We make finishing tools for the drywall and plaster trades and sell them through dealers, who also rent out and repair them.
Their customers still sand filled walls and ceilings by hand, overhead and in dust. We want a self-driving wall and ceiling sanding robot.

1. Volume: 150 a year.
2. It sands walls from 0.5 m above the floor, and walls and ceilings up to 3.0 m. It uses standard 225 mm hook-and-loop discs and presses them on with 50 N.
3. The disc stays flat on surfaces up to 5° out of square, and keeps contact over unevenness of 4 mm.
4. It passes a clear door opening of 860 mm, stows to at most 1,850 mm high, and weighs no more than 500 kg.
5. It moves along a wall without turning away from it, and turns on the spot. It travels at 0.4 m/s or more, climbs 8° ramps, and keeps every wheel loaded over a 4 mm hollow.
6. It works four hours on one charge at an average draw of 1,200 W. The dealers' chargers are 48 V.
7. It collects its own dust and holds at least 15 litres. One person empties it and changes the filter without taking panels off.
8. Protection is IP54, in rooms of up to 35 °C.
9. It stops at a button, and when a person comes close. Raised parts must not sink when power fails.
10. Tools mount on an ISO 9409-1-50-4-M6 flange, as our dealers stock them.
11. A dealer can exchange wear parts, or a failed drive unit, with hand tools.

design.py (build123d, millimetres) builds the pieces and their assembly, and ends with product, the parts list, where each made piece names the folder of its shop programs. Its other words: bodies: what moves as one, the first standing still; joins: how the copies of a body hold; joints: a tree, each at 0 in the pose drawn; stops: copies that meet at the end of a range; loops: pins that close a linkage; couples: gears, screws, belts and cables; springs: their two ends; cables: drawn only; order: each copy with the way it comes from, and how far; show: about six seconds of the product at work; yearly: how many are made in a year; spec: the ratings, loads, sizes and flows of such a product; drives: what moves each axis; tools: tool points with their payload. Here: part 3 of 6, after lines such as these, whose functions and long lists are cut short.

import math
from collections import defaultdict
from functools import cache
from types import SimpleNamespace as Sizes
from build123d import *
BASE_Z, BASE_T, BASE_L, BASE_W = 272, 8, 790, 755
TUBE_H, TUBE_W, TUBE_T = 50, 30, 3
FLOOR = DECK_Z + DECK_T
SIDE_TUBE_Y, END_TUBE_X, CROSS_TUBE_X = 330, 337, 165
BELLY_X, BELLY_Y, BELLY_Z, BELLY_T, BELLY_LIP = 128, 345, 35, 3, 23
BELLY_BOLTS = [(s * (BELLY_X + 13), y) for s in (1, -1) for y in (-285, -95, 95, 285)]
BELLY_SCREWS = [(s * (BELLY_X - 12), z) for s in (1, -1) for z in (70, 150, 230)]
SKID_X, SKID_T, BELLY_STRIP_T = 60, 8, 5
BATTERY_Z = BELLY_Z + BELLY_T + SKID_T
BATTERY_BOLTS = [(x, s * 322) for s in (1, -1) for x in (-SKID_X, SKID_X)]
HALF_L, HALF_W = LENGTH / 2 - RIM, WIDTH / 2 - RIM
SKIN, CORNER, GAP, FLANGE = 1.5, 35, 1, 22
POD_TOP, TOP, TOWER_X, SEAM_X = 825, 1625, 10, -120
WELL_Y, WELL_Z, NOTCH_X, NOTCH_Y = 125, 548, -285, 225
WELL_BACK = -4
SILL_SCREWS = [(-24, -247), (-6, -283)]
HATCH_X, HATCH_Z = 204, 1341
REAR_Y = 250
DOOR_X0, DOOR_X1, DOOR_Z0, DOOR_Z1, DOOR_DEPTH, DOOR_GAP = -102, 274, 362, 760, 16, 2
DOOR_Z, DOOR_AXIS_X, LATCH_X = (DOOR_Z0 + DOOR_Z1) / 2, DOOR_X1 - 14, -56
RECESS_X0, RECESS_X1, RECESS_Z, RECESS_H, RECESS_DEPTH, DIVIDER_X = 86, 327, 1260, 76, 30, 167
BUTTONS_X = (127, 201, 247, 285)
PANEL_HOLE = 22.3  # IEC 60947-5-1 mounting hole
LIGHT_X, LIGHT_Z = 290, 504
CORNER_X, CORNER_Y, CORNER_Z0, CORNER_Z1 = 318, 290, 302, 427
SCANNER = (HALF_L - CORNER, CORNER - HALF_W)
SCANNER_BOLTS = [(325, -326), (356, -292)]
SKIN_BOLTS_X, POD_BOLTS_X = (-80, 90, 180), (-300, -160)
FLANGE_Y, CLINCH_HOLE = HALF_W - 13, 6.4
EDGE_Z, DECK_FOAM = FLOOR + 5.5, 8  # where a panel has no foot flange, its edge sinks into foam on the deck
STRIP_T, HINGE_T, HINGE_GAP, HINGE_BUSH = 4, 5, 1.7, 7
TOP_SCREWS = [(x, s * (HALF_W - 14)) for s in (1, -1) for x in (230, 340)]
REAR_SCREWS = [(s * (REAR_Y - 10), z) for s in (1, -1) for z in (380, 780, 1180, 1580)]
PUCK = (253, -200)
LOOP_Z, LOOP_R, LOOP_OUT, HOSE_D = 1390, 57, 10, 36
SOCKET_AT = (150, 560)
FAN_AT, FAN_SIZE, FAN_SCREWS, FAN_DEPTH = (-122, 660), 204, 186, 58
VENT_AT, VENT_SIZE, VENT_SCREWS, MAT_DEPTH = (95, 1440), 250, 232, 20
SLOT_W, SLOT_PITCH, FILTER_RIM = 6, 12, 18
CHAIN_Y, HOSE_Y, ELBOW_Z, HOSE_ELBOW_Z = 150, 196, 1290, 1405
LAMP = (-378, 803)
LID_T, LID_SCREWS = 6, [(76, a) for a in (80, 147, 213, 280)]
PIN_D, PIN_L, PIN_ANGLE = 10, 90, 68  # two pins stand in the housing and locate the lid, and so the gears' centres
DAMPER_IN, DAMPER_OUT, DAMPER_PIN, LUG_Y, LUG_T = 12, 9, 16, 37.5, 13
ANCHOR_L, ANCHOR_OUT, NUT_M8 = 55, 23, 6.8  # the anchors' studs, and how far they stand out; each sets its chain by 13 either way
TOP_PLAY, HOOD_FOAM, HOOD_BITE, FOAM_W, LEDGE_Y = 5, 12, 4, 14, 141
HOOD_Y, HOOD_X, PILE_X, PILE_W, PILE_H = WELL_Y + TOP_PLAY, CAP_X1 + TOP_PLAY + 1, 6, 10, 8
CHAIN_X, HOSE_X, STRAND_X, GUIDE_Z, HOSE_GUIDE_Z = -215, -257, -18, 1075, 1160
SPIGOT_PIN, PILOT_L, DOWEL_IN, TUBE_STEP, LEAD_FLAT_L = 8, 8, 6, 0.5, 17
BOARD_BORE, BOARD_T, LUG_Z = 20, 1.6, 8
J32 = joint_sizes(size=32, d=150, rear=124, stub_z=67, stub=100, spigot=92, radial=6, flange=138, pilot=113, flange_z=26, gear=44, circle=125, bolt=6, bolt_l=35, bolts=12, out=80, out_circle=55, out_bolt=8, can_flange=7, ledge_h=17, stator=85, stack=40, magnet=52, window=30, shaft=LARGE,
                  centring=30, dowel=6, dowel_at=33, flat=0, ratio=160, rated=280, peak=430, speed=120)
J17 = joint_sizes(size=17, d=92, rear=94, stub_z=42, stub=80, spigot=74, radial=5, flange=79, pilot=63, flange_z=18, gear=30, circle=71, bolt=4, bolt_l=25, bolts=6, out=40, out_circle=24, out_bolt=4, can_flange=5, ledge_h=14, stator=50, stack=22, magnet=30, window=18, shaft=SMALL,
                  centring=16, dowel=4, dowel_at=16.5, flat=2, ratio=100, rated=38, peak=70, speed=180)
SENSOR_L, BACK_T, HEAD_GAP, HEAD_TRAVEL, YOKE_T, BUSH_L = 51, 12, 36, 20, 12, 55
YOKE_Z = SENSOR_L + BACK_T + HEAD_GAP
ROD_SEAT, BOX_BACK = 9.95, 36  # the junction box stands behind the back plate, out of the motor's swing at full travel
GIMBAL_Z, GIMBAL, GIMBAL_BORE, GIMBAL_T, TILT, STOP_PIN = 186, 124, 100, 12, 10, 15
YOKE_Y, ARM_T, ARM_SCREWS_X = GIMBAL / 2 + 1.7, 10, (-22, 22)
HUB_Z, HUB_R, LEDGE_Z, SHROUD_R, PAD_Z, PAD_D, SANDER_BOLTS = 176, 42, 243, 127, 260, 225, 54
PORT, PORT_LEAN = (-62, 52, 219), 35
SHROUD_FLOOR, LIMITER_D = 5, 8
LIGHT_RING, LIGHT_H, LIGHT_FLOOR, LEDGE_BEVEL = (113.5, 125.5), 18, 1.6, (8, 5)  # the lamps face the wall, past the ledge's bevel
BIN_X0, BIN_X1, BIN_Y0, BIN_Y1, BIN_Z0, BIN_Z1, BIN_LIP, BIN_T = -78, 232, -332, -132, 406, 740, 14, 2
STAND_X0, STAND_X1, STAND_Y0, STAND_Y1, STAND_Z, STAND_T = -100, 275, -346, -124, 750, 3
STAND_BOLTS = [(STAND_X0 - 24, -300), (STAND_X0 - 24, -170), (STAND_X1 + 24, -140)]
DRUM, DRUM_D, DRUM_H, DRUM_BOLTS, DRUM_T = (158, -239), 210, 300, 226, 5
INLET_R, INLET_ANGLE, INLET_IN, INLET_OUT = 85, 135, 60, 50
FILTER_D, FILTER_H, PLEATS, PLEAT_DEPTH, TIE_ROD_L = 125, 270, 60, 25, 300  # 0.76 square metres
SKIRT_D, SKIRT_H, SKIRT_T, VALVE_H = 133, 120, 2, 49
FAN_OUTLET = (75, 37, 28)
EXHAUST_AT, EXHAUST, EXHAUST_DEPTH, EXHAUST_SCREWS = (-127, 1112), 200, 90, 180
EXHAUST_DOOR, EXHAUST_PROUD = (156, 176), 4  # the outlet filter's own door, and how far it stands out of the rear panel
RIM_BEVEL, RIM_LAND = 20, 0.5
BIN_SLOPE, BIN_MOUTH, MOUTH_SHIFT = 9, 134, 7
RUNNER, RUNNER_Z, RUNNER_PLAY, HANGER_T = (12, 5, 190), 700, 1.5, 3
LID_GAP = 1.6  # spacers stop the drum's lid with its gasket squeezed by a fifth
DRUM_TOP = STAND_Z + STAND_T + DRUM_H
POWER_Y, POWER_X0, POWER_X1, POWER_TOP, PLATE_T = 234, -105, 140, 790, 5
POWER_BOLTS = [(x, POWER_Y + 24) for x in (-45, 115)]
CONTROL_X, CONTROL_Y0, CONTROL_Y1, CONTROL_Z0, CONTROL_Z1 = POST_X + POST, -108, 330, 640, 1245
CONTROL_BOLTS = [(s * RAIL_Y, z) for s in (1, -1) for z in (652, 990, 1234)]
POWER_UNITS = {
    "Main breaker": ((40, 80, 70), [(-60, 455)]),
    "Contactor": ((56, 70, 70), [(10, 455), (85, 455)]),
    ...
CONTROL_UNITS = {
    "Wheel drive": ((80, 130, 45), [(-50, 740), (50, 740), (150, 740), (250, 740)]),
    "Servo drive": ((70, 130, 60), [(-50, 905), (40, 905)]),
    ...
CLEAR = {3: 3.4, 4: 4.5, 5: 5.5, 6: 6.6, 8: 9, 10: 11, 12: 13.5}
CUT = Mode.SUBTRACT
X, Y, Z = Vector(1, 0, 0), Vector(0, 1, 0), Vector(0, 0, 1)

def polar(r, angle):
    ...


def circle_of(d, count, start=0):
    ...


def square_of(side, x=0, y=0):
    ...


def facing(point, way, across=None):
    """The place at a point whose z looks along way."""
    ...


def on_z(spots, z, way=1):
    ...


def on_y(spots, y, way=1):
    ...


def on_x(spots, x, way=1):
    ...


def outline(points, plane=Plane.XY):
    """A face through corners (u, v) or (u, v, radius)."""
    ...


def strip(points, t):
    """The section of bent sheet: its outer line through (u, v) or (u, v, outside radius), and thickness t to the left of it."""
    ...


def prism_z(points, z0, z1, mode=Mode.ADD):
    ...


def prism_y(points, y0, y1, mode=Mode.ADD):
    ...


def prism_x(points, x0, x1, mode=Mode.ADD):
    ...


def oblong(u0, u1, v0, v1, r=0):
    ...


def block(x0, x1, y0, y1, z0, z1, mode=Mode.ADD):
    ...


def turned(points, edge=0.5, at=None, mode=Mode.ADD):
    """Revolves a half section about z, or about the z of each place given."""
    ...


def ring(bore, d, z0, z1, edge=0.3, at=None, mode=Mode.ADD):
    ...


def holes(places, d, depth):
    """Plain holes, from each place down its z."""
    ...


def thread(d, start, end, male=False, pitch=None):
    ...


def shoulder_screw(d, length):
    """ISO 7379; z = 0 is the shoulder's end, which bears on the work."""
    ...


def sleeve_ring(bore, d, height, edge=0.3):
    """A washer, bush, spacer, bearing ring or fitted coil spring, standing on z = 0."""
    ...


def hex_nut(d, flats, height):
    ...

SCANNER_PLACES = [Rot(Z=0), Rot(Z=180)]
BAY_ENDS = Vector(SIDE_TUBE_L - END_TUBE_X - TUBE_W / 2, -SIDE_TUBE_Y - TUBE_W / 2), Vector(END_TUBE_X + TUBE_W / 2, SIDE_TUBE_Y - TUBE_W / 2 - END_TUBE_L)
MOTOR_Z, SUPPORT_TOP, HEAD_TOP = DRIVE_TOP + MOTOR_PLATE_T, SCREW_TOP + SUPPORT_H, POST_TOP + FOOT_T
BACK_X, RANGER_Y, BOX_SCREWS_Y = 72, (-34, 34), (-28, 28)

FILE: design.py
def make_yoke_arm():
    with BuildPart() as part:
        prism_y([(-34, YOKE_Z - 3, 4), (34, YOKE_Z - 3, 4), (34, GIMBAL_Z + 4, 10), (7, GIMBAL_Z + 11, 20), (-16, GIMBAL_Z + 11, 10), (-34, YOKE_Z + 22, 10)], -ARM_T / 2, ARM_T / 2)
        prism_y(oblong(-10, 20, YOKE_Z + 22, GIMBAL_Z - 18, 8), -ARM_T / 2, ARM_T / 2, CUT)
        holes(on_y([(x, YOKE_Z + YOKE_T / 2) for x in ARM_SCREWS_X], ARM_T / 2), CLEAR[5], ARM_T)
        holes(on_y([(0, GIMBAL_Z)], ARM_T / 2), 8.06, ARM_T)
        holes(on_y([(STOP_PIN, GIMBAL_Z)], ARM_T / 2), 11.2, ARM_T)  # the stop pin's play in it gives the tilt
    return part.part


def make_gimbal_ring():
    with BuildPart() as part:
        with BuildSketch(Plane.XY.offset(-GIMBAL_T / 2)):
            RectangleRounded(GIMBAL, GIMBAL, 36)
            Circle(GIMBAL_BORE / 2, mode=CUT)
        extrude(amount=GIMBAL_T)
        holes([facing(Y * s * GIMBAL / 2, Y * s) for s in (1, -1)], 6, 14)
        holes([facing(X * s * GIMBAL / 2, X * s) for s in (1, -1)], 8.06, 14)
        holes(on_y([(STOP_PIN, 0)], -GIMBAL / 2, -1), 5.98, 20)
    return part.part


def make_stop_pin():
    return sleeve_ring(0, 6, 24, 0.6)


def make_pivot_insert():
    with BuildPart() as part:
        ring(6, 7, -12, 0, 0)
    return part.part


PORT_WAY = Vector(-math.sin(math.radians(PORT_LEAN)), 0, -math.cos(math.radians(PORT_LEAN)))
PORT_L, HOSE_CUFF_L, BOSS_X = 48, 18, GIMBAL / 2 - 12.7
SHROUD_ROOM = [(0, HUB_Z + SHROUD_FLOOR), (HUB_R - 4, HUB_Z + SHROUD_FLOOR), (HUB_R - 4, 212), (104, 218, 28), (104, LEDGE_Z + 3), (117, LEDGE_Z + 3), (117, PAD_Z), (0, PAD_Z)]


def make_shroud():
    lean = math.radians(TILT)
    stop = GIMBAL_Z + (GIMBAL_T / 2 + 56 * math.sin(lean)) / math.cos(lean)
    with BuildPart() as part:
        revolve(outline([(0, HUB_Z), (HUB_R, HUB_Z), (HUB_R, 209), (107, 215, 30), (107, LEDGE_Z), (SHROUD_R - LEDGE_BEVEL[0], LEDGE_Z), (SHROUD_R, LEDGE_Z + LEDGE_BEVEL[1]), (SHROUD_R, LEDGE_Z + 7), (0, LEDGE_Z + 7)], Plane.XZ), Axis.Z)
        ring(0, 32, -10, PORT_L, 0.8, [facing(PORT, PORT_WAY)])  # spigot for hose of 32 bore
        ring(0, 14, -13, 0, 0, [facing((s * BOSS_X, 0, GIMBAL_Z), X * s) for s in (1, -1)])
        for s in (1, -1):
            block(-5, 5, s * 48, s * 56, stop, 213)
        revolve(outline(SHROUD_ROOM, Plane.XZ), Axis.Z, mode=CUT)
        ring(0, 27, -20, PORT_L + 1, 0, [facing(PORT, PORT_WAY)], CUT)
        holes([facing((s * BOSS_X, 0, GIMBAL_Z), X * s) for s in (1, -1)], 7, 14)
        holes(on_z([(0, 0)], HUB_Z, -1), 36.4, SHROUD_FLOOR)
        holes(on_z(circle_of(SANDER_BOLTS, 4, 45), HUB_Z, -1), LIMITER_D - 0.06, SHROUD_FLOOR)
    return part.part


def make_compression_limiter():
    """The motor's screws clamp these, and not the plastic."""
    with BuildPart() as part:
        turned([(2.65, -SHROUD_FLOOR), (LIMITER_D / 2, -SHROUD_FLOOR), (LIMITER_D / 2, 0), (6, 0), (6, 1), (2.65, 1)], 0.2)
    return part.part


def make_sander_motor():
    with BuildPart() as part:
        turned([(0, HUB_Z - 48), (28, HUB_Z - 48), (35, HUB_Z - 41), (35, HUB_Z), (18, HUB_Z), (18, HUB_Z + 40), (0, HUB_Z + 40)])
        prism_x(oblong(-25, 25, HUB_Z - 47.5, HUB_Z - 3, 10), -118, -20)
        for x in range(-108, -50, 12):
            prism_x(oblong(-28, 28, HUB_Z - 46, HUB_Z - 6, 4), x, x + 4)
        holes(on_z(circle_of(SANDER_BOLTS, 4, 45), HUB_Z), 5, 10)
        holes(on_z([(0, 0)], HUB_Z + 40), 20.1, 60)
    return part.part


def make_sander_spindle():
    with BuildPart() as part:
        ring(0, 20, HUB_Z - 19.9, PAD_Z - 24)
        prism_z(oblong(-6, 6, -8, 8, 3), PAD_Z - 24, PAD_Z - 14)
        holes(on_z([(0, 0)], PAD_Z - 14), 8, 16)
    return part.part


def make_backing_pad():
    r = PAD_D / 2
    with BuildPart() as part:
        turned([(0, PAD_Z - 24), (24, PAD_Z - 24), (r - 12, PAD_Z - 11), (r, PAD_Z - 11), (r, PAD_Z - 1), (11, PAD_Z - 1), (11, PAD_Z - 11), (0, PAD_Z - 11)])
        prism_z(oblong(-6.1, 6.1, -8.1, 8.1, 3), PAD_Z - 24, PAD_Z - 13.8, CUT)
        holes(on_z([(0, 0)], PAD_Z), CLEAR[8], 20)
        holes(on_z(circle_of(130, 8), PAD_Z), 14, 24)
    return part.part


def make_abrasive_disc():
    with BuildPart() as part:
        ring(24, PAD_D, PAD_Z - 1, PAD_Z, 0)
        holes(on_z(circle_of(130, 8), PAD_Z), 14, 1)
    return part.part


def make_hose_cuff():
    return sleeve_ring(31.4, 38, HOSE_CUFF_L)


def make_brush_rim():
    return sleeve_ring(236, 2 * SHROUD_R, PAD_Z - LEDGE_Z - 7)


def make_light_board():
    with BuildPart() as part:
        ring(2 * LIGHT_RING[0], 2 * LIGHT_RING[1], 0, BOARD_T, 0)
    return part.part


def make_light_diffuser():
    """A trough round the shroud; the board lies on its floor, and its thin outer wall is the window."""
    a, b, low, (across, up) = 107.4, SHROUD_R, LEDGE_Z - LIGHT_H, LEDGE_BEVEL
    floor, middle = low + LIGHT_FLOOR, sum(LIGHT_RING) / 2
    with BuildPart() as part:
        revolve(outline([(a, low), (b, low, 2), (b, LEDGE_Z + up), (b - 1, LEDGE_Z + up - up / across), (b - 1, floor), (a + 1.6, floor), (a + 1.6, LEDGE_Z), (a, LEDGE_Z)], Plane.XZ), Axis.Z)
        prism_z(oblong(-middle - 5, 5 - middle, -5.5, 5.5, 1), low, floor, CUT)  # the board's socket stands in it
    return part.part


def make_range_sensor():
    with BuildPart() as part:
        prism_y([(0, -12), (22, -12), (22, 24), (0, 34)], -14, 14)
        holes(on_x([(-9, 0), (9, 0)], 22), CLEAR[3], 22)
        holes(on_x([(-9, 0), (9, 0)], 22), 6.2, 15)
    return part.part


def make_head_junction_box():
    with BuildPart() as part:
        prism_x(oblong(-40, 40, -BOX_BACK, 8, 5), -36, 0)
        holes(on_x([(y, 0) for y in BOX_SCREWS_Y], 0), CLEAR[4], 36)
        holes(on_x([(y, 0) for y in BOX_SCREWS_Y], -36, -1), 8, 31)
    return part.part


# ---------------------------------------------------------------- cabinet; the near side is drawn, and the far side mirrored

SKIN_TOP, POD_EDGE = TOP - SKIN, POD_TOP - SKIN

LIGHT_LEAD = LIGHT_X + 20
FILTER_SCREWS = square_of(FAN_SCREWS, *FAN_AT) + square_of(VENT_SCREWS, *VENT_AT) + square_of(EXHAUST_SCREWS, *EXHAUST_AT)


def foot_flange(x0, x1, bolts):
    prism_x(strip([(-HALF_W, FLOOR + 10), (-HALF_W, FLOOR), (FLANGE - HALF_W, FLOOR)], SKIN), x0, x1)
    holes(on_z([(x, -FLANGE_Y) for x in bolts], FLOOR + SKIN), CLINCH_HOLE, SKIN)


def make_deck_gasket():
    """Runs from a foot flange round the corner and across the end, to the scanner's cover."""
    out = (FOAM_W - SKIN) / 2
    with BuildPart() as part:
        prism_z(strip([(HALF_L + out, GAP - CORNER_Y), (HALF_L + out, HALF_W + out, CORNER + out), (CORNER_X - GAP, HALF_W + out)], FOAM_W), FLOOR, FLOOR + DECK_FOAM)
    return part.part


def side_skin(near):
    start = TOWER_X + CORNER
    with BuildPart() as part:
        prism_z(strip([(start, -HALF_W), (HALF_L, -HALF_W, CORNER), (HALF_L, -REAR_Y)], SKIN), FLOOR + 2 * SKIN, SKIN_TOP)
        block(SEAM_X, start, -HALF_W, SKIN - HALF_W, FLOOR + 2 * SKIN, POD_EDGE)
        prism_z(strip([(TOWER_X, -WELL_Y), (TOWER_X, -HALF_W, CORNER), (start + 10, -HALF_W)], SKIN), POD_TOP, HATCH_Z)
        foot_flange(SEAM_X, CORNER_X - GAP, SKIN_BOLTS_X)
        block(0, HATCH_X, -HALF_W, -WELL_Y, HATCH_Z, TOP, CUT)
        prism_y(oblong(DOOR_X0, DOOR_X1, DOOR_Z0, DOOR_Z1, 2), -HALF_W, SKIN - HALF_W, CUT)
        holes(on_y([(LIGHT_LEAD, LIGHT_Z)], -HALF_W, -1), 7, SKIN)
        block(CORNER_X - GAP, HALF_L, -HALF_W, -REAR_Y, FLOOR, EDGE_Z, CUT)
        if near:
            block(CORNER_X - GAP, HALF_L, -HALF_W, GAP - CORNER_Y, FLOOR, CORNER_Z1 + GAP, CUT)
            prism_y(oblong(RECESS_X0, RECESS_X1, RECESS_Z - RECESS_H / 2, RECESS_Z + RECESS_H / 2, 2), -HALF_W, SKIN - HALF_W, CUT)
        else:
            holes(on_x([(-CHAIN_Y, ELBOW_Z)], TOWER_X, -1), HOSE_D + 0.3, SKIN)
            mirror(about=Plane.XZ, mode=Mode.REPLACE)
    return part.part


def make_near_skin():
    return side_skin(True)


def make_far_skin():
    return side_skin(False)


def sill(inner):
    with BuildPart() as part:
        block(SEAM_X, TOWER_X + CORNER, -HALF_W, -inner, -SKIN / 2, SKIN / 2)
    return part.part


def make_near_sill():
    with BuildPart() as part:
        add(sill(WELL_Y))
        holes(on_z(SILL_SCREWS, SKIN / 2), CLINCH_HOLE, SKIN)
    return part.part


def make_far_sill():
    return sill(NOTCH_Y)


def make_top_rail():
    with BuildPart() as part:
        block(HATCH_X + 6, HALF_L - CORNER, SKIN - HALF_W, 28 - HALF_W, -STRIP_T / 2, STRIP_T / 2)
        holes(on_z(TOP_SCREWS[2:], STRIP_T / 2), 4, STRIP_T)
    return part.part


REAR_MIDDLE = (REAR_SCREWS[0][1] + REAR_SCREWS[3][1]) / 2


def make_rear_strip():
    with BuildPart() as part:
        block(-STRIP_T / 2, STRIP_T / 2, -14, 20, REAR_SCREWS[0][1] - 20, REAR_SCREWS[3][1] + 20)
        holes(on_x([(10, z) for _, z in REAR_SCREWS[:4]], STRIP_T / 2), 4, STRIP_T)
    return part.part


def hatch(near):
    with BuildPart() as part:
        prism_z(strip([(TOWER_X, -HOOD_Y), (TOWER_X, -HALF_W, CORNER), (HATCH_X - GAP, -HALF_W)], SKIN), HATCH_Z + GAP, SKIN_TOP)
        if not near:
            holes(on_x([(-HOSE_Y, HOSE_ELBOW_Z)], TOWER_X, -1), HOSE_D + 0.3, SKIN)
            mirror(about=Plane.XZ, mode=Mode.REPLACE)
    return part.part


def make_near_hatch():
    return hatch(True)


def make_far_hatch():
    return hatch(False)


def make_top_cover():
    with BuildPart() as part:
        prism_z(oblong(TOWER_X, HALF_L, -HALF_W, HALF_W, CORNER), SKIN_TOP, TOP)
        block(0, HOOD_X, -HOOD_Y, HOOD_Y, SKIN_TOP, TOP, CUT)
        holes(on_z(TOP_SCREWS, TOP), CLEAR[4], SKIN)
        holes(on_z([PUCK], TOP), 20.3, SKIN)
    return part.part


def make_shaft_hood():
    """Carries the shaft's walls on, from the gasket on the column's head to the top cover."""
    y, back = HOOD_Y + SKIN, HOOD_X + SKIN
    with BuildPart() as part:
        prism_z(strip([(TOWER_X + SKIN, -y), (back, -y), (back, y), (TOWER_X + SKIN, y)], SKIN), HEAD_TOP + HOOD_FOAM - HOOD_BITE, SKIN_TOP)
    return part.part


def make_rear_panel():
    with BuildPart() as part:
        with BuildSketch(Plane.YZ.offset(HALF_L - SKIN)):
            with Locations((0, (EDGE_Z + SKIN_TOP - GAP) / 2)):
                Rectangle(2 * (REAR_Y - GAP), SKIN_TOP - GAP - EDGE_Z)
            with Locations(EXHAUST_AT):
                RectangleRounded(EXHAUST_DOOR[0] + 2 * DOOR_GAP, EXHAUST_DOOR[1] + 2 * DOOR_GAP, 6, mode=CUT)  # the outlet filter's door stands in it
            for spot, size in ((FAN_AT, FAN_SIZE), (VENT_AT, VENT_SIZE)):
                clear = size - 2 * FILTER_RIM
                with Locations(spot):
                    with GridLocations(clear / 2 + 2, SLOT_PITCH, 2, clear // SLOT_PITCH):
                        SlotOverall(clear / 2 - 4, SLOT_W, mode=CUT)  # inlet and outlet of the cooling air
            with Locations(*[(LOOP_Y, LOOP_Z + s * LOOP_R) for s in (1, -1)]):
                Circle(HOSE_D / 2 + 0.15, mode=CUT)
        extrude(amount=SKIN)
        holes(on_x(REAR_SCREWS + FILTER_SCREWS, HALF_L), CLEAR[4], SKIN)
        holes(on_x([SOCKET_AT], HALF_L), 40.3, SKIN)
    return part.part


def pod_skin(near):
    with BuildPart() as part:
        prism_z(strip([(-HALF_L, -WELL_Y), (-HALF_L, -HALF_W, CORNER), (SEAM_X - GAP, -HALF_W)], SKIN), FLOOR + 2 * SKIN, POD_EDGE)
        foot_flange(GAP - CORNER_X, SEAM_X - GAP, POD_BOLTS_X)
        block(-HALF_L, GAP - CORNER_X, -HALF_W, -WELL_Y, FLOOR, EDGE_Z, CUT)
        if not near:
            block(-HALF_L, GAP - CORNER_X, -HALF_W, GAP - CORNER_Y, FLOOR, CORNER_Z1 + GAP, CUT)
            mirror(about=Plane.XZ, mode=Mode.REPLACE)
    return part.part


def make_near_pod_skin():
    return pod_skin(True)


def make_far_pod_skin():
    return pod_skin(False)


def make_near_pod_lid():
    with BuildPart() as part:
        prism_z([(-HALF_L, -HALF_W, CORNER), (SEAM_X - GAP, -HALF_W), (SEAM_X - GAP, -WELL_Y), (-HALF_L, -WELL_Y)], POD_EDGE, POD_TOP)
    return part.part


def make_far_pod_lid():
    with BuildPart() as part:
        prism_z([(-HALF_L, HALF_W, CORNER), (-HALF_L, WELL_Y), (NOTCH_X, WELL_Y, 2 * SKIN), (NOTCH_X, NOTCH_Y, SKIN), (SEAM_X - GAP, NOTCH_Y), (SEAM_X - GAP, HALF_W)], POD_EDGE, POD_TOP)
    return part.part


def make_near_well_wall():
    with BuildPart() as part:
        block(SKIN - HALF_L, TOWER_X, -WELL_Y - SKIN, -WELL_Y, WELL_Z, POD_EDGE)
    return part.part


def make_far_well_wall():
    with BuildPart() as part:
        prism_z(strip([(SKIN - HALF_L, WELL_Y), (NOTCH_X, WELL_Y), (NOTCH_X, NOTCH_Y), (TOWER_X, NOTCH_Y)], SKIN), WELL_Z, POD_EDGE)
        holes(on_y([LAMP], WELL_Y, -1), PANEL_HOLE, SKIN)
    return part.part


def make_well_floor():
    back, notch = WELL_BACK, TOWER_X + SKIN
    with BuildPart() as part:
        prism_y(strip([(back, WELL_Z), (-HALF_L, WELL_Z), (-HALF_L, EDGE_Z)], SKIN), -WELL_Y, WELL_Y)
        prism_z([(10 - HALF_L, -WELL_Y - 6), (back, -WELL_Y - 6), (back, WELL_Y), (notch, WELL_Y), (notch, NOTCH_Y + 6), (NOTCH_X - 6, NOTCH_Y + 6), (NOTCH_X - 6, WELL_Y + 6), (10 - HALF_L, WELL_Y + 6)], WELL_Z - SKIN, WELL_Z)
    return part.part


def make_well_apron():
    with BuildPart() as part:
        block(WELL_BACK - SKIN, WELL_BACK, -WELL_Y, WELL_Y, FLOOR, WELL_Z - SKIN)
    return part.part


def make_notch_back():
    with BuildPart() as part:
        block(TOWER_X, TOWER_X + SKIN, WELL_Y, NOTCH_Y + SKIN, WELL_Z, POD_EDGE)
    return part.part


def make_corner_cover():
    with BuildPart() as part:
        prism_z(strip([(CORNER_X, -HALF_W), (HALF_L, -HALF_W, CORNER), (HALF_L, -CORNER_Y)], SKIN), CORNER_Z0, CORNER_Z1)
    return part.part


SCANNER_SCREWS = [(SCANNER[0] + s * 14, SCANNER[1] + s * 14) for s in (1, -1)]


def make_scanner_plate():
    with BuildPart() as part:
        prism_z([(CORNER_X, SKIN - HALF_W), (HALF_L - SKIN, SKIN - HALF_W, CORNER - SKIN), (HALF_L - SKIN, -CORNER_Y), (372, -CORNER_Y), (356, -281), (315, -322), (CORNER_X, -345)], FLOOR, FLOOR + 4)
        holes(on_z(SCANNER_BOLTS, FLOOR + 4), CLEAR[5], 4)
        holes(on_z(SCANNER_SCREWS, FLOOR + 4), CLEAR[4], 4)
        holes(on_z([SCANNER], FLOOR + 4), 13, 4)
    return part.part


def make_scanner():
    with BuildPart() as part:
        turned([(0, 0), (25, 0), (25, -32), (22, -34), (19, -54), (0, -54)])
        holes(on_z([(14, 14), (-14, -14)], 0), 4, 8)
    return part.part


DOOR_HALF = (DOOR_Z1 - DOOR_Z0) / 2 - DOOR_GAP
DOOR_AXIS_Y = DOOR_DEPTH / 2 + 2


def make_door():
    x0, x1, h, deep = DOOR_X0 + DOOR_GAP + 1, DOOR_X1 - DOOR_GAP, DOOR_HALF, DOOR_DEPTH + 2
    with BuildPart() as part:
        prism_x(strip([(deep, h), (0, h), (0, -h), (deep, -h)], SKIN), x0 + 3 * SKIN, x1 - 3 * SKIN)
        prism_z(strip([(x0, 12), (x0, 0), (x1, 0), (x1, 12)], SKIN), 3 * SKIN - h, h - 3 * SKIN)
        holes([facing((DOOR_AXIS_X, DOOR_AXIS_Y, s * h), Z * s) for s in (1, -1)], 7.2, SKIN)
        prism_y(oblong(LATCH_X - 10.15, LATCH_X + 10.15, -44.15, 44.15, 10), 0, SKIN, CUT)
    return part.part


def make_hinge_bush():
    with BuildPart() as part:
        turned([(2.6, -HINGE_BUSH), (3.5, -HINGE_BUSH), (3.5, -1.5), (5.5, -1.5), (5.5, 0), (2.6, 0)], 0.2)
    return part.part


def make_hinge_lug():
    with BuildPart() as part:
        prism_z([(-14, SKIN), (14, SKIN), (14, 20, 6), (-14, 20, 6)], -HINGE_T / 2, HINGE_T / 2)
        holes(on_z([(0, DOOR_AXIS_Y)], HINGE_T / 2), 5, HINGE_T)
    return part.part


def make_latch_keeper():
    with BuildPart() as part:
        prism_z([(-16, SKIN), (-1, SKIN), (-1, 12.3), (9, 12.3), (9, 20, 2), (-16, 20, 2)], -4, 4)  # the door shuts on its lip
    return part.part


def make_latch_body():
    with BuildPart() as part:
        prism_y(oblong(-13, 13, -50, 50, 12.5), -3, 0)
        prism_y(oblong(-10, 10, -44, 44, 9.9), 0, 20)
        prism_y(oblong(-8, 8, -40, 15, 6), -3, -1.5, CUT)
        holes(on_y([(0, 30)], -3, -1), 14.1, 23)
    return part.part


def make_latch_clamp():
    with BuildPart() as part:
        prism_y(oblong(-14, 14, -51, 51, 8), SKIN, SKIN + 3)
        prism_y(oblong(-10, 10, -44, 44, 9.9), SKIN, SKIN + 3, CUT)
    return part.part


def make_latch_cam():
    reach = DOOR_X0 - LATCH_X
    with BuildPart() as part:
        ring(0, 14, -3, 23, 0.3, on_y([(0, 0)], 0))
        prism_y(oblong(reach - 10, 9, -8, 8, 4), 20, 23)
        block(-1, 1, -3, -1, -5, 5, CUT)
    return part.part


def make_control_tray():
    x0, x1, h, back = RECESS_X0 - SKIN, RECESS_X1 + SKIN, RECESS_H / 2 + SKIN, RECESS_DEPTH + SKIN
    with BuildPart() as part:
        prism_x(strip([(SKIN, -h), (back, -h), (back, h), (SKIN, h)], SKIN), x0 + 3 * SKIN, x1 - 3 * SKIN)
        prism_z(strip([(x1, SKIN), (x1, back), (x0, back), (x0, SKIN)], SKIN), 3 * SKIN - h, h - 3 * SKIN)
        holes(on_y([(x, 0) for x in BUTTONS_X], back), PANEL_HOLE, SKIN)
    return part.part


def make_stop_guard():
    with BuildPart() as part:
        prism_x([(0, 0.2 - RECESS_H / 2), (RECESS_DEPTH, 0.2 - RECESS_H / 2, 2), (RECESS_DEPTH, RECESS_H / 2 - 0.2, 2), (0, RECESS_H / 2 - 0.2)], DIVIDER_X, DIVIDER_X + SKIN)
    return part.part


def panel_device(head, depth, grip=False):
    """A device for a 22 mm panel hole: its head's half section above z = 0, and its thread and contact block behind."""
    with BuildPart() as part:
        turned([(0, -depth), (10, -depth), (10, -14), (11, -14), (11, 0), *head], 0)
        if grip:
            prism_z(oblong(-4, 4, -19, 19, 3), 8, 22)
    return part.part


def make_stop_button():
    return panel_device([(15, 0), (15, 12), (27, 14), (27, 21), (20, 27), (0, 29)], 50)


def make_buzzer():
    return panel_device([(19, 0), (19, 8), (16, 12), (0, 13)], 40)


def make_main_switch():
    return panel_device([(21, 0), (21, 6), (18, 9), (0, 9)], 55, True)


def make_reset_button():
    return panel_device([(13, 0), (13, 3), (10, 4), (9, 4), (9, 6), (0, 6)], 40)


def make_marker_lamp():
    return panel_device([(15, 0), (14, 2), (0, 2.5)], 40)


def make_panel_nut():
    return hex_nut(22, 27, 5)


PANEL_THREAD = [thread(22, (0, 0, 0), (0, 0, -14), True, 1)]


def make_antenna():
    with BuildPart() as part:
        turned([(0, -16), (10, -16), (10, 0), (40, 0), (40, 30), (36, 34), (0, 35)])
    return part.part


def make_antenna_nut():
    return hex_nut(20, 27, 5)


def make_status_light():
    with BuildPart() as part:
        prism_z(strip([(LIGHT_X, -HALF_W - 4), (HALF_L + 4, -HALF_W - 4, CORNER + 4), (HALF_L + 4, -CORNER_Y)], 4), -7, 7)
    return part.part


def make_hose_loop():
    r, ribs = HOSE_D / 2, 17
    with BuildPart() as part:
        ends = on_x([(0, s * LOOP_R) for s in (1, -1)], 0)
        turned([(0, -25), (r, -25), (r, 0), (r + 4, 0), (r + 4, 5), (r + 1, 6), (r + 1, LOOP_OUT + 1), (0, LOOP_OUT + 1)], 0, ends)
        bore = lambda size: Solid.revolve(Pos(LOOP_OUT) * ends[0] * Face(Wire.make_circle(size)), 180, Axis((LOOP_OUT, 0, 0), Y))
        add(bore(r - 2))
        ring(0, 2 * r + 1, -2, 2, 0, [Pos(LOOP_OUT) * Rot(Y=180 * k / (ribs + 1)) * ends[0] for k in range(1, ribs + 1)])
        add(bore(r - 4), mode=CUT)
        ring(0, 2 * r - 8, -25, LOOP_OUT, 0, ends, CUT)
    return part.part


ELBOW_DROP = 45


def make_hose_elbow():
    out = STRAND_X - TOWER_X
    with BuildPart() as part:
        turned([(0, -20), (18, -20), (18, 0), (22, 0), (22, 4), (19, 4), (19, -out + 19), (0, -out + 19)], 0, on_x([(0, 0)], 0, -1))
        ring(0, 36, -ELBOW_DROP, 0, 0, on_z([(out, 0)], 0))
        holes(on_x([(0, 0)], 20), 30, 20 - out + 15)
        holes(on_z([(out, 0)], -ELBOW_DROP, -1), 29, ELBOW_DROP)
    return part.part


def make_bulkhead_nut():
    return hex_nut(36, 41, 6)


def filter_frame(size, screws):
    """A frame that seals on the rear panel and holds a pleated mat behind its slots; the mat is drawn as slats, which the air passes."""
    a, b = size / 2, size / 2 - FILTER_RIM
    with BuildPart() as part:
        prism_z(oblong(-a, a, -a, a, 6), -MAT_DEPTH, 0)
        prism_z(oblong(-b, b, -b, b, 3), -MAT_DEPTH, 0, CUT)
        with Locations((0, 0, -MAT_DEPTH / 2)):
            with GridLocations(6, 0, int(b / 3) - 1, 1):
                Box(1, 2 * b + 2, MAT_DEPTH - 6)
        holes(on_z(square_of(screws), 0), 4, 10)
    return part.part


def make_cooling_fan():
    a, middle = FAN_SIZE / 2 - FILTER_RIM + 4, -(FAN_DEPTH + MAT_DEPTH) / 2
    with BuildPart() as part:
        prism_z(oblong(-a, a, -a, a, 6), -FAN_DEPTH, -MAT_DEPTH)
        ring(60, 2 * a - 12, -FAN_DEPTH, -MAT_DEPTH, 0, mode=CUT)
        with PolarLocations(a / 2 + 12, 5):
            with Locations((0, 0, middle)):
                Box(a - 30, 3, 26)
        add(filter_frame(FAN_SIZE, FAN_SCREWS))
    return part.part


def make_exit_filter():
    return filter_frame(VENT_SIZE, VENT_SCREWS)


def make_charging_socket():
    with BuildPart() as part:
        turned([(0, -40), (17, -40), (17, -14), (20, -14), (20, 0), (27, 0), (27, 4), (22, 5), (22, 12), (0, 12)])
    return part.part


def make_socket_nut():
    return hex_nut(40, 48, 6)



STAND_TOP = STAND_Z + STAND_T
BIN_X, BIN_Y = (BIN_X0 + BIN_X1) / 2, (BIN_Y0 + BIN_Y1) / 2
BIN_L, BIN_W = BIN_X1 - BIN_X0, BIN_Y1 - BIN_Y0
INLET = polar(INLET_R, INLET_ANGLE)
LOOP_Y = DRUM[1] + INLET[1]
DUST_HOLE = (DRUM[0] - 6, BIN_Y)  # with the bin out, the cartridge comes down through it and out by the door
FAN_BOLTS = circle_of(120, 3, 110)
LID_TOP = LID_GAP + DRUM_T
FAN_SEAT = Pos(*DRUM, DRUM_TOP + LID_TOP + VALVE_H)
FAN_MOUTH = (FAN_SEAT * Pos(*FAN_OUTLET)).position


def make_dust_stand():
    t, foot = STAND_T, FLOOR + STAND_T
    with BuildPart() as part:
        prism_y(strip([(STAND_X1 + 8, STAND_TOP), (STAND_X0 - t, STAND_TOP, 7), (STAND_X0 - t, foot, 7), (STAND_X0 - 34, foot)], t), STAND_Y0, STAND_Y1 - 3)
        block(STAND_X0 - 40, STAND_X0 + 8, -135, STAND_Y1, FLOOR, STAND_TOP, CUT)
        holes(on_z([DUST_HOLE], STAND_TOP), 150, t)
        holes(on_z(STAND_BOLTS, foot), CLEAR[6], t)
    return part.part


def make_stand_leg():
    t, foot = STAND_T, FLOOR + STAND_T
    with BuildPart() as part:
        prism_y(strip([(STAND_X1 + 34, foot), (STAND_X1 + t, foot, 7), (STAND_X1 + t, STAND_Z)], t), -158, STAND_Y1 - 3)
        prism_x([(STAND_Y0, FLOOR + LID_T), (-316, FLOOR + LID_T), (-316, 680, 20), (-158, 680), (-158, STAND_Z), (STAND_Y0, STAND_Z)], STAND_X1, STAND_X1 + t)  # this limb stands on the steering lid
        holes(on_z(STAND_BOLTS, foot), CLEAR[6], t)
    return part.part


def make_bin_runner():
    w, t, length = RUNNER
    with BuildPart() as part:
        block(-w / 2, w / 2, -t / 2, t / 2, -length / 2, length / 2)
    return part.part


def make_bin_hanger():
    fall, low = BIN_W / 2 * math.tan(math.radians(BIN_SLOPE)), RUNNER_Z - 15
    with BuildPart() as part:
        prism_x([(BIN_Y0, STAND_Z), (BIN_Y0, low - fall, 4), (BIN_Y1, low + fall, 4), (BIN_Y1, STAND_Z)], -HANGER_T / 2, HANGER_T / 2)
    return part.part


def make_bin_wall():
    a, b = BIN_L / 2, BIN_W / 2
    with BuildPart() as part:
        prism_z(strip([(BIN_T - a, -b), (a, -b), (a, b)], BIN_T), BIN_Z0 + BIN_T, BIN_Z1)
    return part.part


def make_bin_floor():
    with BuildPart() as part:
        block(-BIN_L / 2, BIN_L / 2, -BIN_W / 2, BIN_W / 2, BIN_Z0, BIN_Z0 + BIN_T)
    return part.part


def make_bin_rim():
    with BuildPart() as part:
        prism_z(oblong(BIN_X0 - BIN_LIP, BIN_X1 + BIN_LIP, BIN_Y0, BIN_Y1, 4), BIN_Z1, BIN_Z1 + 3)
        holes(on_z([(DUST_HOLE[0], DUST_HOLE[1] + MOUTH_SHIFT)], BIN_Z1 + 3), BIN_MOUTH, 3)
        run_in = 3 / math.tan(math.radians(RIM_BEVEL))  # the bevel slides in under the gasket
        prism_x([(BIN_Y1, BIN_Z1 + RIM_LAND), (BIN_Y1, BIN_Z1 + RIM_LAND + 3), (BIN_Y1 - run_in, BIN_Z1 + RIM_LAND + 3)], BIN_X0 - BIN_LIP, BIN_X1 + BIN_LIP, CUT)
    return part.part


def make_bin_stop():
    with BuildPart() as part:
        block(BIN_X - 40, BIN_X + 40, BIN_Y1, BIN_Y1 + 3, BIN_Z1 - 2, STAND_Z)
    return part.part


HANDLE_W, HANDLE_OUT = 96, 33  # the shut door stands 2 off the handle, and keeps the bin home


def make_bin_handle():
    x = HANDLE_W / 2
    with BuildPart() as part:
        with BuildLine() as path:
            FilletPolyline((-x, 0), (-x, -HANDLE_OUT), (x, -HANDLE_OUT), (x, 0), radius=12)
        sweep(Plane.XZ * Pos(-x, 0) * Face(Wire.make_circle(4)), path.line)
    return part.part


def make_bin_gasket():
    return sleeve_ring(160, 180, 10, 0)  # soft foam, squeezed to 7 by the bin's rim


def make_filter_drum():
    return sleeve_ring(DRUM_D - 2 * SKIN, DRUM_D, DRUM_H, 0)


def lid_ring(bore, t, screw_hole):
    with BuildPart() as part:
        ring(bore, DRUM_BOLTS + 16, 0, t, 0)
        holes(on_z(circle_of(DRUM_BOLTS, 6, 30), t), screw_hole, t)
    return part.part


def make_drum_flange():
    return lid_ring(DRUM_D + 0.1, DRUM_T, 5)


def make_drum_gasket():
    return lid_ring(DRUM_D - 2, 2, 9.4)


def make_gasket_spacer():
    return sleeve_ring(5.3, 9, LID_GAP, 0)


def make_drum_lid():
    with BuildPart() as part:
        add(lid_ring(0, DRUM_T, CLEAR[5]))
        holes(on_z([(0, 0)], DRUM_T), 8, DRUM_T)
        holes(on_z(circle_of(44, 4), DRUM_T), 22, DRUM_T)
        holes(on_z([INLET], DRUM_T), 32.1, DRUM_T)
        holes(on_z(FAN_BOLTS, DRUM_T), 5, DRUM_T)
    return part.part


def make_inlet_pipe():
    return sleeve_ring(29, 32, INLET_IN + INLET_OUT, 0)


def make_inlet_deflector():
    """Turns the air along the drum's wall, so that it whirls round the skirt and drops its coarse dust before the filter."""
    with BuildPart() as part:
        prism_x(strip([(-16 - SKIRT_T, 0), (-16 - SKIRT_T, -INLET_IN - 8), (10, -INLET_IN - 36), (26, -INLET_IN - 36)], SKIRT_T), -15, 14)
    return part.part


def make_filter_skirt():
    return sleeve_ring(SKIRT_D - 2 * SKIRT_T, SKIRT_D, SKIRT_H, 0)


def make_filter_cartridge():
    with BuildPart() as part:
        ring(0, FILTER_D, -10, 0)
        prism_z([polar(FILTER_D / 2 - 1 - PLEAT_DEPTH * (k % 2), 180 * k / PLEATS) for k in range(2 * PLEATS)], 8 - FILTER_H, -10)
        ring(8.5, FILTER_D, -FILTER_H, 8 - FILTER_H)
        holes(on_z([(0, 0)], 0), 68, FILTER_H - 8)
    return part.part


def make_tie_rod():
    with BuildPart() as part:
        ring(0, 8, -TIE_ROD_L, 0, 0.8)
    return part.part


def make_filter_knob():
    with BuildPart() as part:
        turned([(4, 0), (14, 0), (14, -2), (8, -2), (8, -10), (20, -10), (20, -20), (4, -20)])
    return part.part


def make_cleaning_valve():
    """Snaps open when the pressure across the filter rises, so that air rushes back through the pleats and sheds their cake into the bin."""
    with BuildPart() as part:
        ring(68, 130, 0, VALVE_H)
        holes(on_z(FAN_BOLTS, VALVE_H), CLEAR[5], VALVE_H)
    return part.part


def make_suction_fan():
    out, y, z = FAN_OUTLET
    with BuildPart() as part:
        turned([(20, 0), (65, 0), (65, 6.5), (53, 6.5), (53, 50), (45, 58), (45, 100), (30, 100), (30, 112), (0, 112), (0, 43), (40, 43), (40, 13), (20, 13)])
        ring(0, 32, -out + 20, 0, 0.5, on_x([(y, z)], out))
        holes(on_x([(y, z)], out), 28, out)
        holes(on_z(FAN_BOLTS, 6.5), CLEAR[5], 6.5)
    return part.part


def make_outlet_filter():
    """A cassette of close pleats in a box; it blows out through the box's latched door, which stands in the rear panel, and is changed through it."""
    x, y, front = EXHAUST_DOOR[0] / 2, EXHAUST_DOOR[1] / 2, SKIN + EXHAUST_PROUD
    a, spout = EXHAUST / 2, on_z([(FAN_MOUTH.Y - EXHAUST_AT[0], FAN_MOUTH.Z - EXHAUST_AT[1])], -EXHAUST_DEPTH - HOSE_CUFF_L, -1)
    with BuildPart() as part:
        prism_z(oblong(-a, a, -a, a, 5), -EXHAUST_DEPTH, 0)
        ring(0, 32, -HOSE_CUFF_L, 0, 0, spout)
        prism_z(oblong(-x, x, -y, y, 4), 0, front)
        ring(0, 12, front - 1, front + 3, 0.5, on_z([(x - 9, 0)], 0))  # the latch's knob
        prism_z(oblong(6 - x, x - 6, 6 - y, y - 6), -4, front - 2, CUT)
        for k in range(-6, 7):
            block(-60, 60, SLOT_PITCH * k - SLOT_W / 2, SLOT_PITCH * k + SLOT_W / 2, front - 3, front + 1, CUT)
        holes(spout, 28, HOSE_CUFF_L + 12)
        holes(on_z(square_of(EXHAUST_SCREWS), 0), 4, 10)
    return part.part


POWER_FACE = Plane((0, POWER_Y + PLATE_T, 0), x_dir=-X, z_dir=Y).location
CONTROL_FACE = Plane((CONTROL_X + PLATE_T, 0, 0), x_dir=Y, z_dir=X).location
UNITS = {name: (size, [POWER_FACE * Pos(-u, v) for u, v in spots]) for name, (size, spots) in POWER_UNITS.items()}
UNITS |= {name: (size, [CONTROL_FACE * Pos(u, v) for u, v in spots]) for name, (size, spots) in CONTROL_UNITS.items()}
SLOT_Z = FLOOR + 44


def cable_slot(more):
    return oblong(-95 - more, -10 + more, SLOT_Z - 12 - more, SLOT_Z + 12 + more, 10 + more)


def unit_screws(name):
    (w, h, _), _ = UNITS[name]
    return [(x, s * (h / 2 + 6)) for s in (1, -1) for x in ((0,) if w < 120 else (15 - w / 2, w / 2 - 15))]


def unit_holes(names):
    holes([at * Pos(*p) for name in names for at in UNITS[name][1] for p in unit_screws(name)], 4, PLATE_T)


def make_power_plate():
    with BuildPart() as part:
        prism_x(strip([(POWER_Y, POWER_TOP), (POWER_Y, FLOOR, 12.5), (POWER_Y + 38, FLOOR)], PLATE_T), POWER_X0, POWER_X1)
        prism_y(cable_slot(0), POWER_Y, POWER_Y + PLATE_T, CUT)
        holes(on_z(POWER_BOLTS, FLOOR + PLATE_T), CLEAR[6], PLATE_T)
        unit_holes(POWER_UNITS)
    return part.part


def make_slot_grommet():
    face = POWER_Y + PLATE_T
    with BuildPart() as part:
        prism_y(cable_slot(0.15), POWER_Y - 1, face)
        prism_y(cable_slot(3), face, face + 2)
        prism_y(cable_slot(-2), POWER_Y - 1, face + 2, CUT)
    return part.part


def make_control_plate():
    with BuildPart() as part:
        prism_x(oblong(CONTROL_Y0, CONTROL_Y1, CONTROL_Z0, CONTROL_Z1, 6), CONTROL_X, CONTROL_X + PLATE_T)
        holes(on_x(CONTROL_BOLTS, CONTROL_X + PLATE_T), CLEAR[4], PLATE_T)
        unit_holes(CONTROL_UNITS)
    return part.part


def electrical_unit(name, fins=False):
    """A cased unit with two mounting ears, and its plugs in a strip across the front."""
    (w, h, d), _ = UNITS[name]
    with BuildPart() as part:
        block(-w / 2, w / 2, -h / 2 - 12, h / 2 + 12, 0, 2)
        prism_z(oblong(-w / 2, w / 2, -h / 2, h / 2, 3), 0, d - 8)
        block(3 - w / 2, w / 2 - 3, -12, 12, d - 8, d)
        if fins:
            add([Solid.make_box(2, h / 2 - 22, 6, Plane((x - 1, 17, d - 8))) for x in range(8 - w // 2, w // 2 - 4, 9)])
        holes(on_z(unit_screws(name), 2), CLEAR[4], 2)
    return part.part


def make_main_breaker():
    return electrical_unit("Main breaker")


def make_contactor():
    return electrical_unit("Contactor")


def make_bus_terminal():
    return electrical_unit("Bus terminal")


def make_converter_24_v():
    return electrical_unit("Converter 24 V", True)


def make_converter_12_v():
    return electrical_unit("Converter 12 V", True)


def make_wheel_drive():
    return electrical_unit("Wheel drive", True)


def make_servo_drive():
    return electrical_unit("Servo drive", True)


def make_safety_controller():
    return electrical_unit("Safety controller")


def make_network_switch():
    return electrical_unit("Network switch")


def make_control_terminal():
    return electrical_unit("Control terminal")


def make_arm_controller():
    return electrical_unit("Arm controller", True)


def make_computer():
    return electrical_unit("Computer", True)


def make_link_pivot():
    return shoulder_screw(12, 16)


def make_short_pivot():
    return shoulder_screw(10, 12)


def make_long_pivot():
    return shoulder_screw(DAMPER_PIN, 25)


def make_yoke_pivot():
    return shoulder_screw(8, 12)


def make_ring_pivot():
    return shoulder_screw(8, 16)


def make_axle_nut():
    return hex_nut(12, 18, 10.8)


def make_anchor_nut():
    return hex_nut(8, 13, NUT_M8)


def make_clinch_nut():
    with BuildPart() as part:
        turned([(2.5, -0.9), (CLINCH_HOLE / 2, -0.9), (CLINCH_HOLE / 2, 0), (4.35, 0), (4.35, 2), (2.5, 2)], 0)
    return part.part


def make_lid_pin():
    return sleeve_ring(0, PIN_D, PIN_L, 1)


def make_lid_washer():
    return sleeve_ring(5.3, 10, 1, 0)


def make_setting_washer():
    return sleeve_ring(6.4, 12, 1.6, 0)


def make_output_dowel():
    return sleeve_ring(0, J32.dowel, 2 * DOWEL_IN, 0.6)


def make_wrist_dowel():
    return sleeve_ring(0, J17.dowel, 2 * DOWEL_IN, 0.4)


def make_spigot_dowel():
    with BuildPart() as part:
        ring(0, SPIGOT_PIN, -20, 0, 0.8)
        holes(on_z([(0, 0)], 0), 4.2, 10)  # for the puller
    return part.part


def make_yoke_washer():
    return sleeve_ring(8.4, 16, 1.5, 0)


def make_foot_dowel():
    return sleeve_ring(0, 8, 20, 0.8)


def make_tool_dowel():
    return sleeve_ring(0, 6, 14, 0.6)


def make_axle_washer():
    return sleeve_ring(13, 24, 2.5, 0)


def make_pad_washer():
    return sleeve_ring(8.4, 16, 1.6, 0)


# ---------------------------------------------------------------- where each copy stands, and in what order it goes in

PLACES, BODIES, SCREWS = defaultdict(list), defaultdict(list, chassis=[]), {}
JOINS, JOINTS, DRIVES, COUPLES, LOOPS, SPRINGS, STOPS = [], [], [], [], [], [], []
HERE, CLEAR_OF = Location(), 900
SCREW_NAMES = {"ISO4762": "Cap screw", "ISO7380": "Button screw", "ISO10642": "Countersunk screw", "ISO4026": "Set screw"}
BUTTON, SUNK, GRUB = "ISO7380", "ISO10642", "ISO4026"


def point(at, *local):
    return [round(v, 3) for v in (at * Pos(*local or (0, 0, 0))).position]


def heading(at, way):
    return [round(v, 5) for v in (at * Pos(*Vector(way))).position - at.position]

class Stage:
    """An assembly that is built at one bench, in its own frame."""

    def __init__(self, name, body, at=HERE):
        self.name, self.body, self.at, self.steps = name, body, at, []

    def copy(self, piece, place, body=None):
        PLACES[piece].append(self.at * place)
        name = f"{piece}-{len(PLACES[piece])}"
        BODIES[body or self.body].append(name)
        return name

    def step(self, names, way, travel=CLEAR_OF, **more):
        if "path" in more:
            more["path"] = [heading(self.at, move) for move in more["path"]]
        elif self.steps and "in_place" not in more:
            more |= {"from": heading(self.at, way), "travel": travel}
        self.steps.append({"put": names, **more})

    def put(self, piece, place=HERE, way=Z, body=None, join=None, to=(), **more):
        name = self.copy(piece, place, body)
        self.step([name], way, **more)
        JOINS.extend([name, other, join] for other in ([to] if isinstance(to, str) else to))
        return name

    def unit(self, parts, way=Z, **more):
        """The parts (piece, place, body) of one bought unit go in together."""
        names = [self.copy(*part) for part in parts]
        self.step(names, way, **more)
        return names

    def screws(self, d, length, places, standard="ISO4762", body=None, path=None):
        piece = f"{SCREW_NAMES[standard]} M{d}x{length}"
        SCREWS[piece] = f"{standard} M{d}x{length}"
        by_way = defaultdict(list)
        for place in places:
            by_way[tuple(v + 0.0 for v in heading(place, Z))].append(self.copy(piece, place, body))
        for way, names in by_way.items():
            self.step(names, way, length + 3, **({"path": path} if path else {}))
        return [name for names in by_way.values() for name in names]

    def washered(self, d, length, places):
        """Screws on washers, in holes and slots that let a piece be set."""
        washer, t = {5: ("Lid washer", 1), 6: ("Setting washer", 1.6)}[d]
        self.step([self.copy(washer, place) for place in places], heading(places[0], Z), length)
        self.screws(d, length, [place * Pos(0, 0, t) for place in places])

    def take(self, stage, way=Z, **more):
        self.step(["@" + stage.name], way, **more)
        self.steps.insert(-1, {"group": stage.name, "steps": stage.steps})

    def bench(self, name, body=None, at=HERE):
        return Stage(name, body or self.body, self.at * at)


def joint(name, kind, on, at, way, moves=None, **more):
    JOINTS.append({"name": name, "type": kind, "on": on, "moves": moves or name, "at": point(at), "axis": heading(at, way), **more})


def build_chassis(robot):
    z = BASE_Z + BASE_T + TUBE_H / 2
    base = robot.put("Base plate")
    tubes = []
    for turn in SCANNER_PLACES:
        start = turn * facing((-END_TUBE_X - TUBE_W / 2, -SIDE_TUBE_Y, z), X, Y)
        tubes.append(robot.put("Side tube", start, join="weld", to=base))
        robot.put("Tube cap", start, join="weld", to=tubes[-1])
    for turn, side in zip(SCANNER_PLACES, tubes[::-1]):
        tubes.append(robot.put("End tube", turn * facing((END_TUBE_X, SIDE_TUBE_Y - TUBE_W / 2, z), -Y, -X), join="weld", to=[base, side]))
    for turn in SCANNER_PLACES:
        robot.put("Cross tube", turn * facing((CROSS_TUBE_X, SIDE_TUBE_Y - TUBE_W / 2, z), -Y, -X), join="weld", to=[base, *tubes[:2]])
        robot.put("Bay plate", turn * facing(BAY_ENDS[0] + Z * (BASE_Z + BASE_T), Z, BAY_ENDS[1] - BAY_ENDS[0]), join="weld", to=base)
    robot.put("Deck plate", join="weld", to=tubes)
    belly = robot.bench("belly box")
    halves = [belly.put("Belly half")]
    halves.append(belly.put("Belly half", Rot(Z=180), -X, join="weld", to=halves[0]))
    for s in (1, -1):
        for turn, half in zip((0, 180), halves):
            belly.put("Belly strip", Pos(0, s * (BELLY_Y - BELLY_STRIP_T / 2)) * Rot(Z=turn), Y * s, join="weld", to=half)
    for x, half in zip((SKID_X, -SKID_X), halves):
        belly.put("Battery skid", Pos(x, 0, BATTERY_Z - SKID_T / 2) * Rot(X=90), join="weld", to=half)
    belly.put("Battery", Pos(0, 0, BATTERY_Z))
    belly.screws(6, 10, on_z(BATTERY_BOLTS, BATTERY_Z + 4))
    robot.take(belly, -Z)
    robot.screws(6, 10, on_z(BELLY_BOLTS, BASE_Z - BELLY_T, -1))
    for turn in SCANNER_PLACES:
        robot.put("Belly cover", turn, heading(turn, Y))
        robot.screws(5, 8, [turn * p for p in on_y(BELLY_SCREWS, BELLY_Y + BELLY_T)], BUTTON)
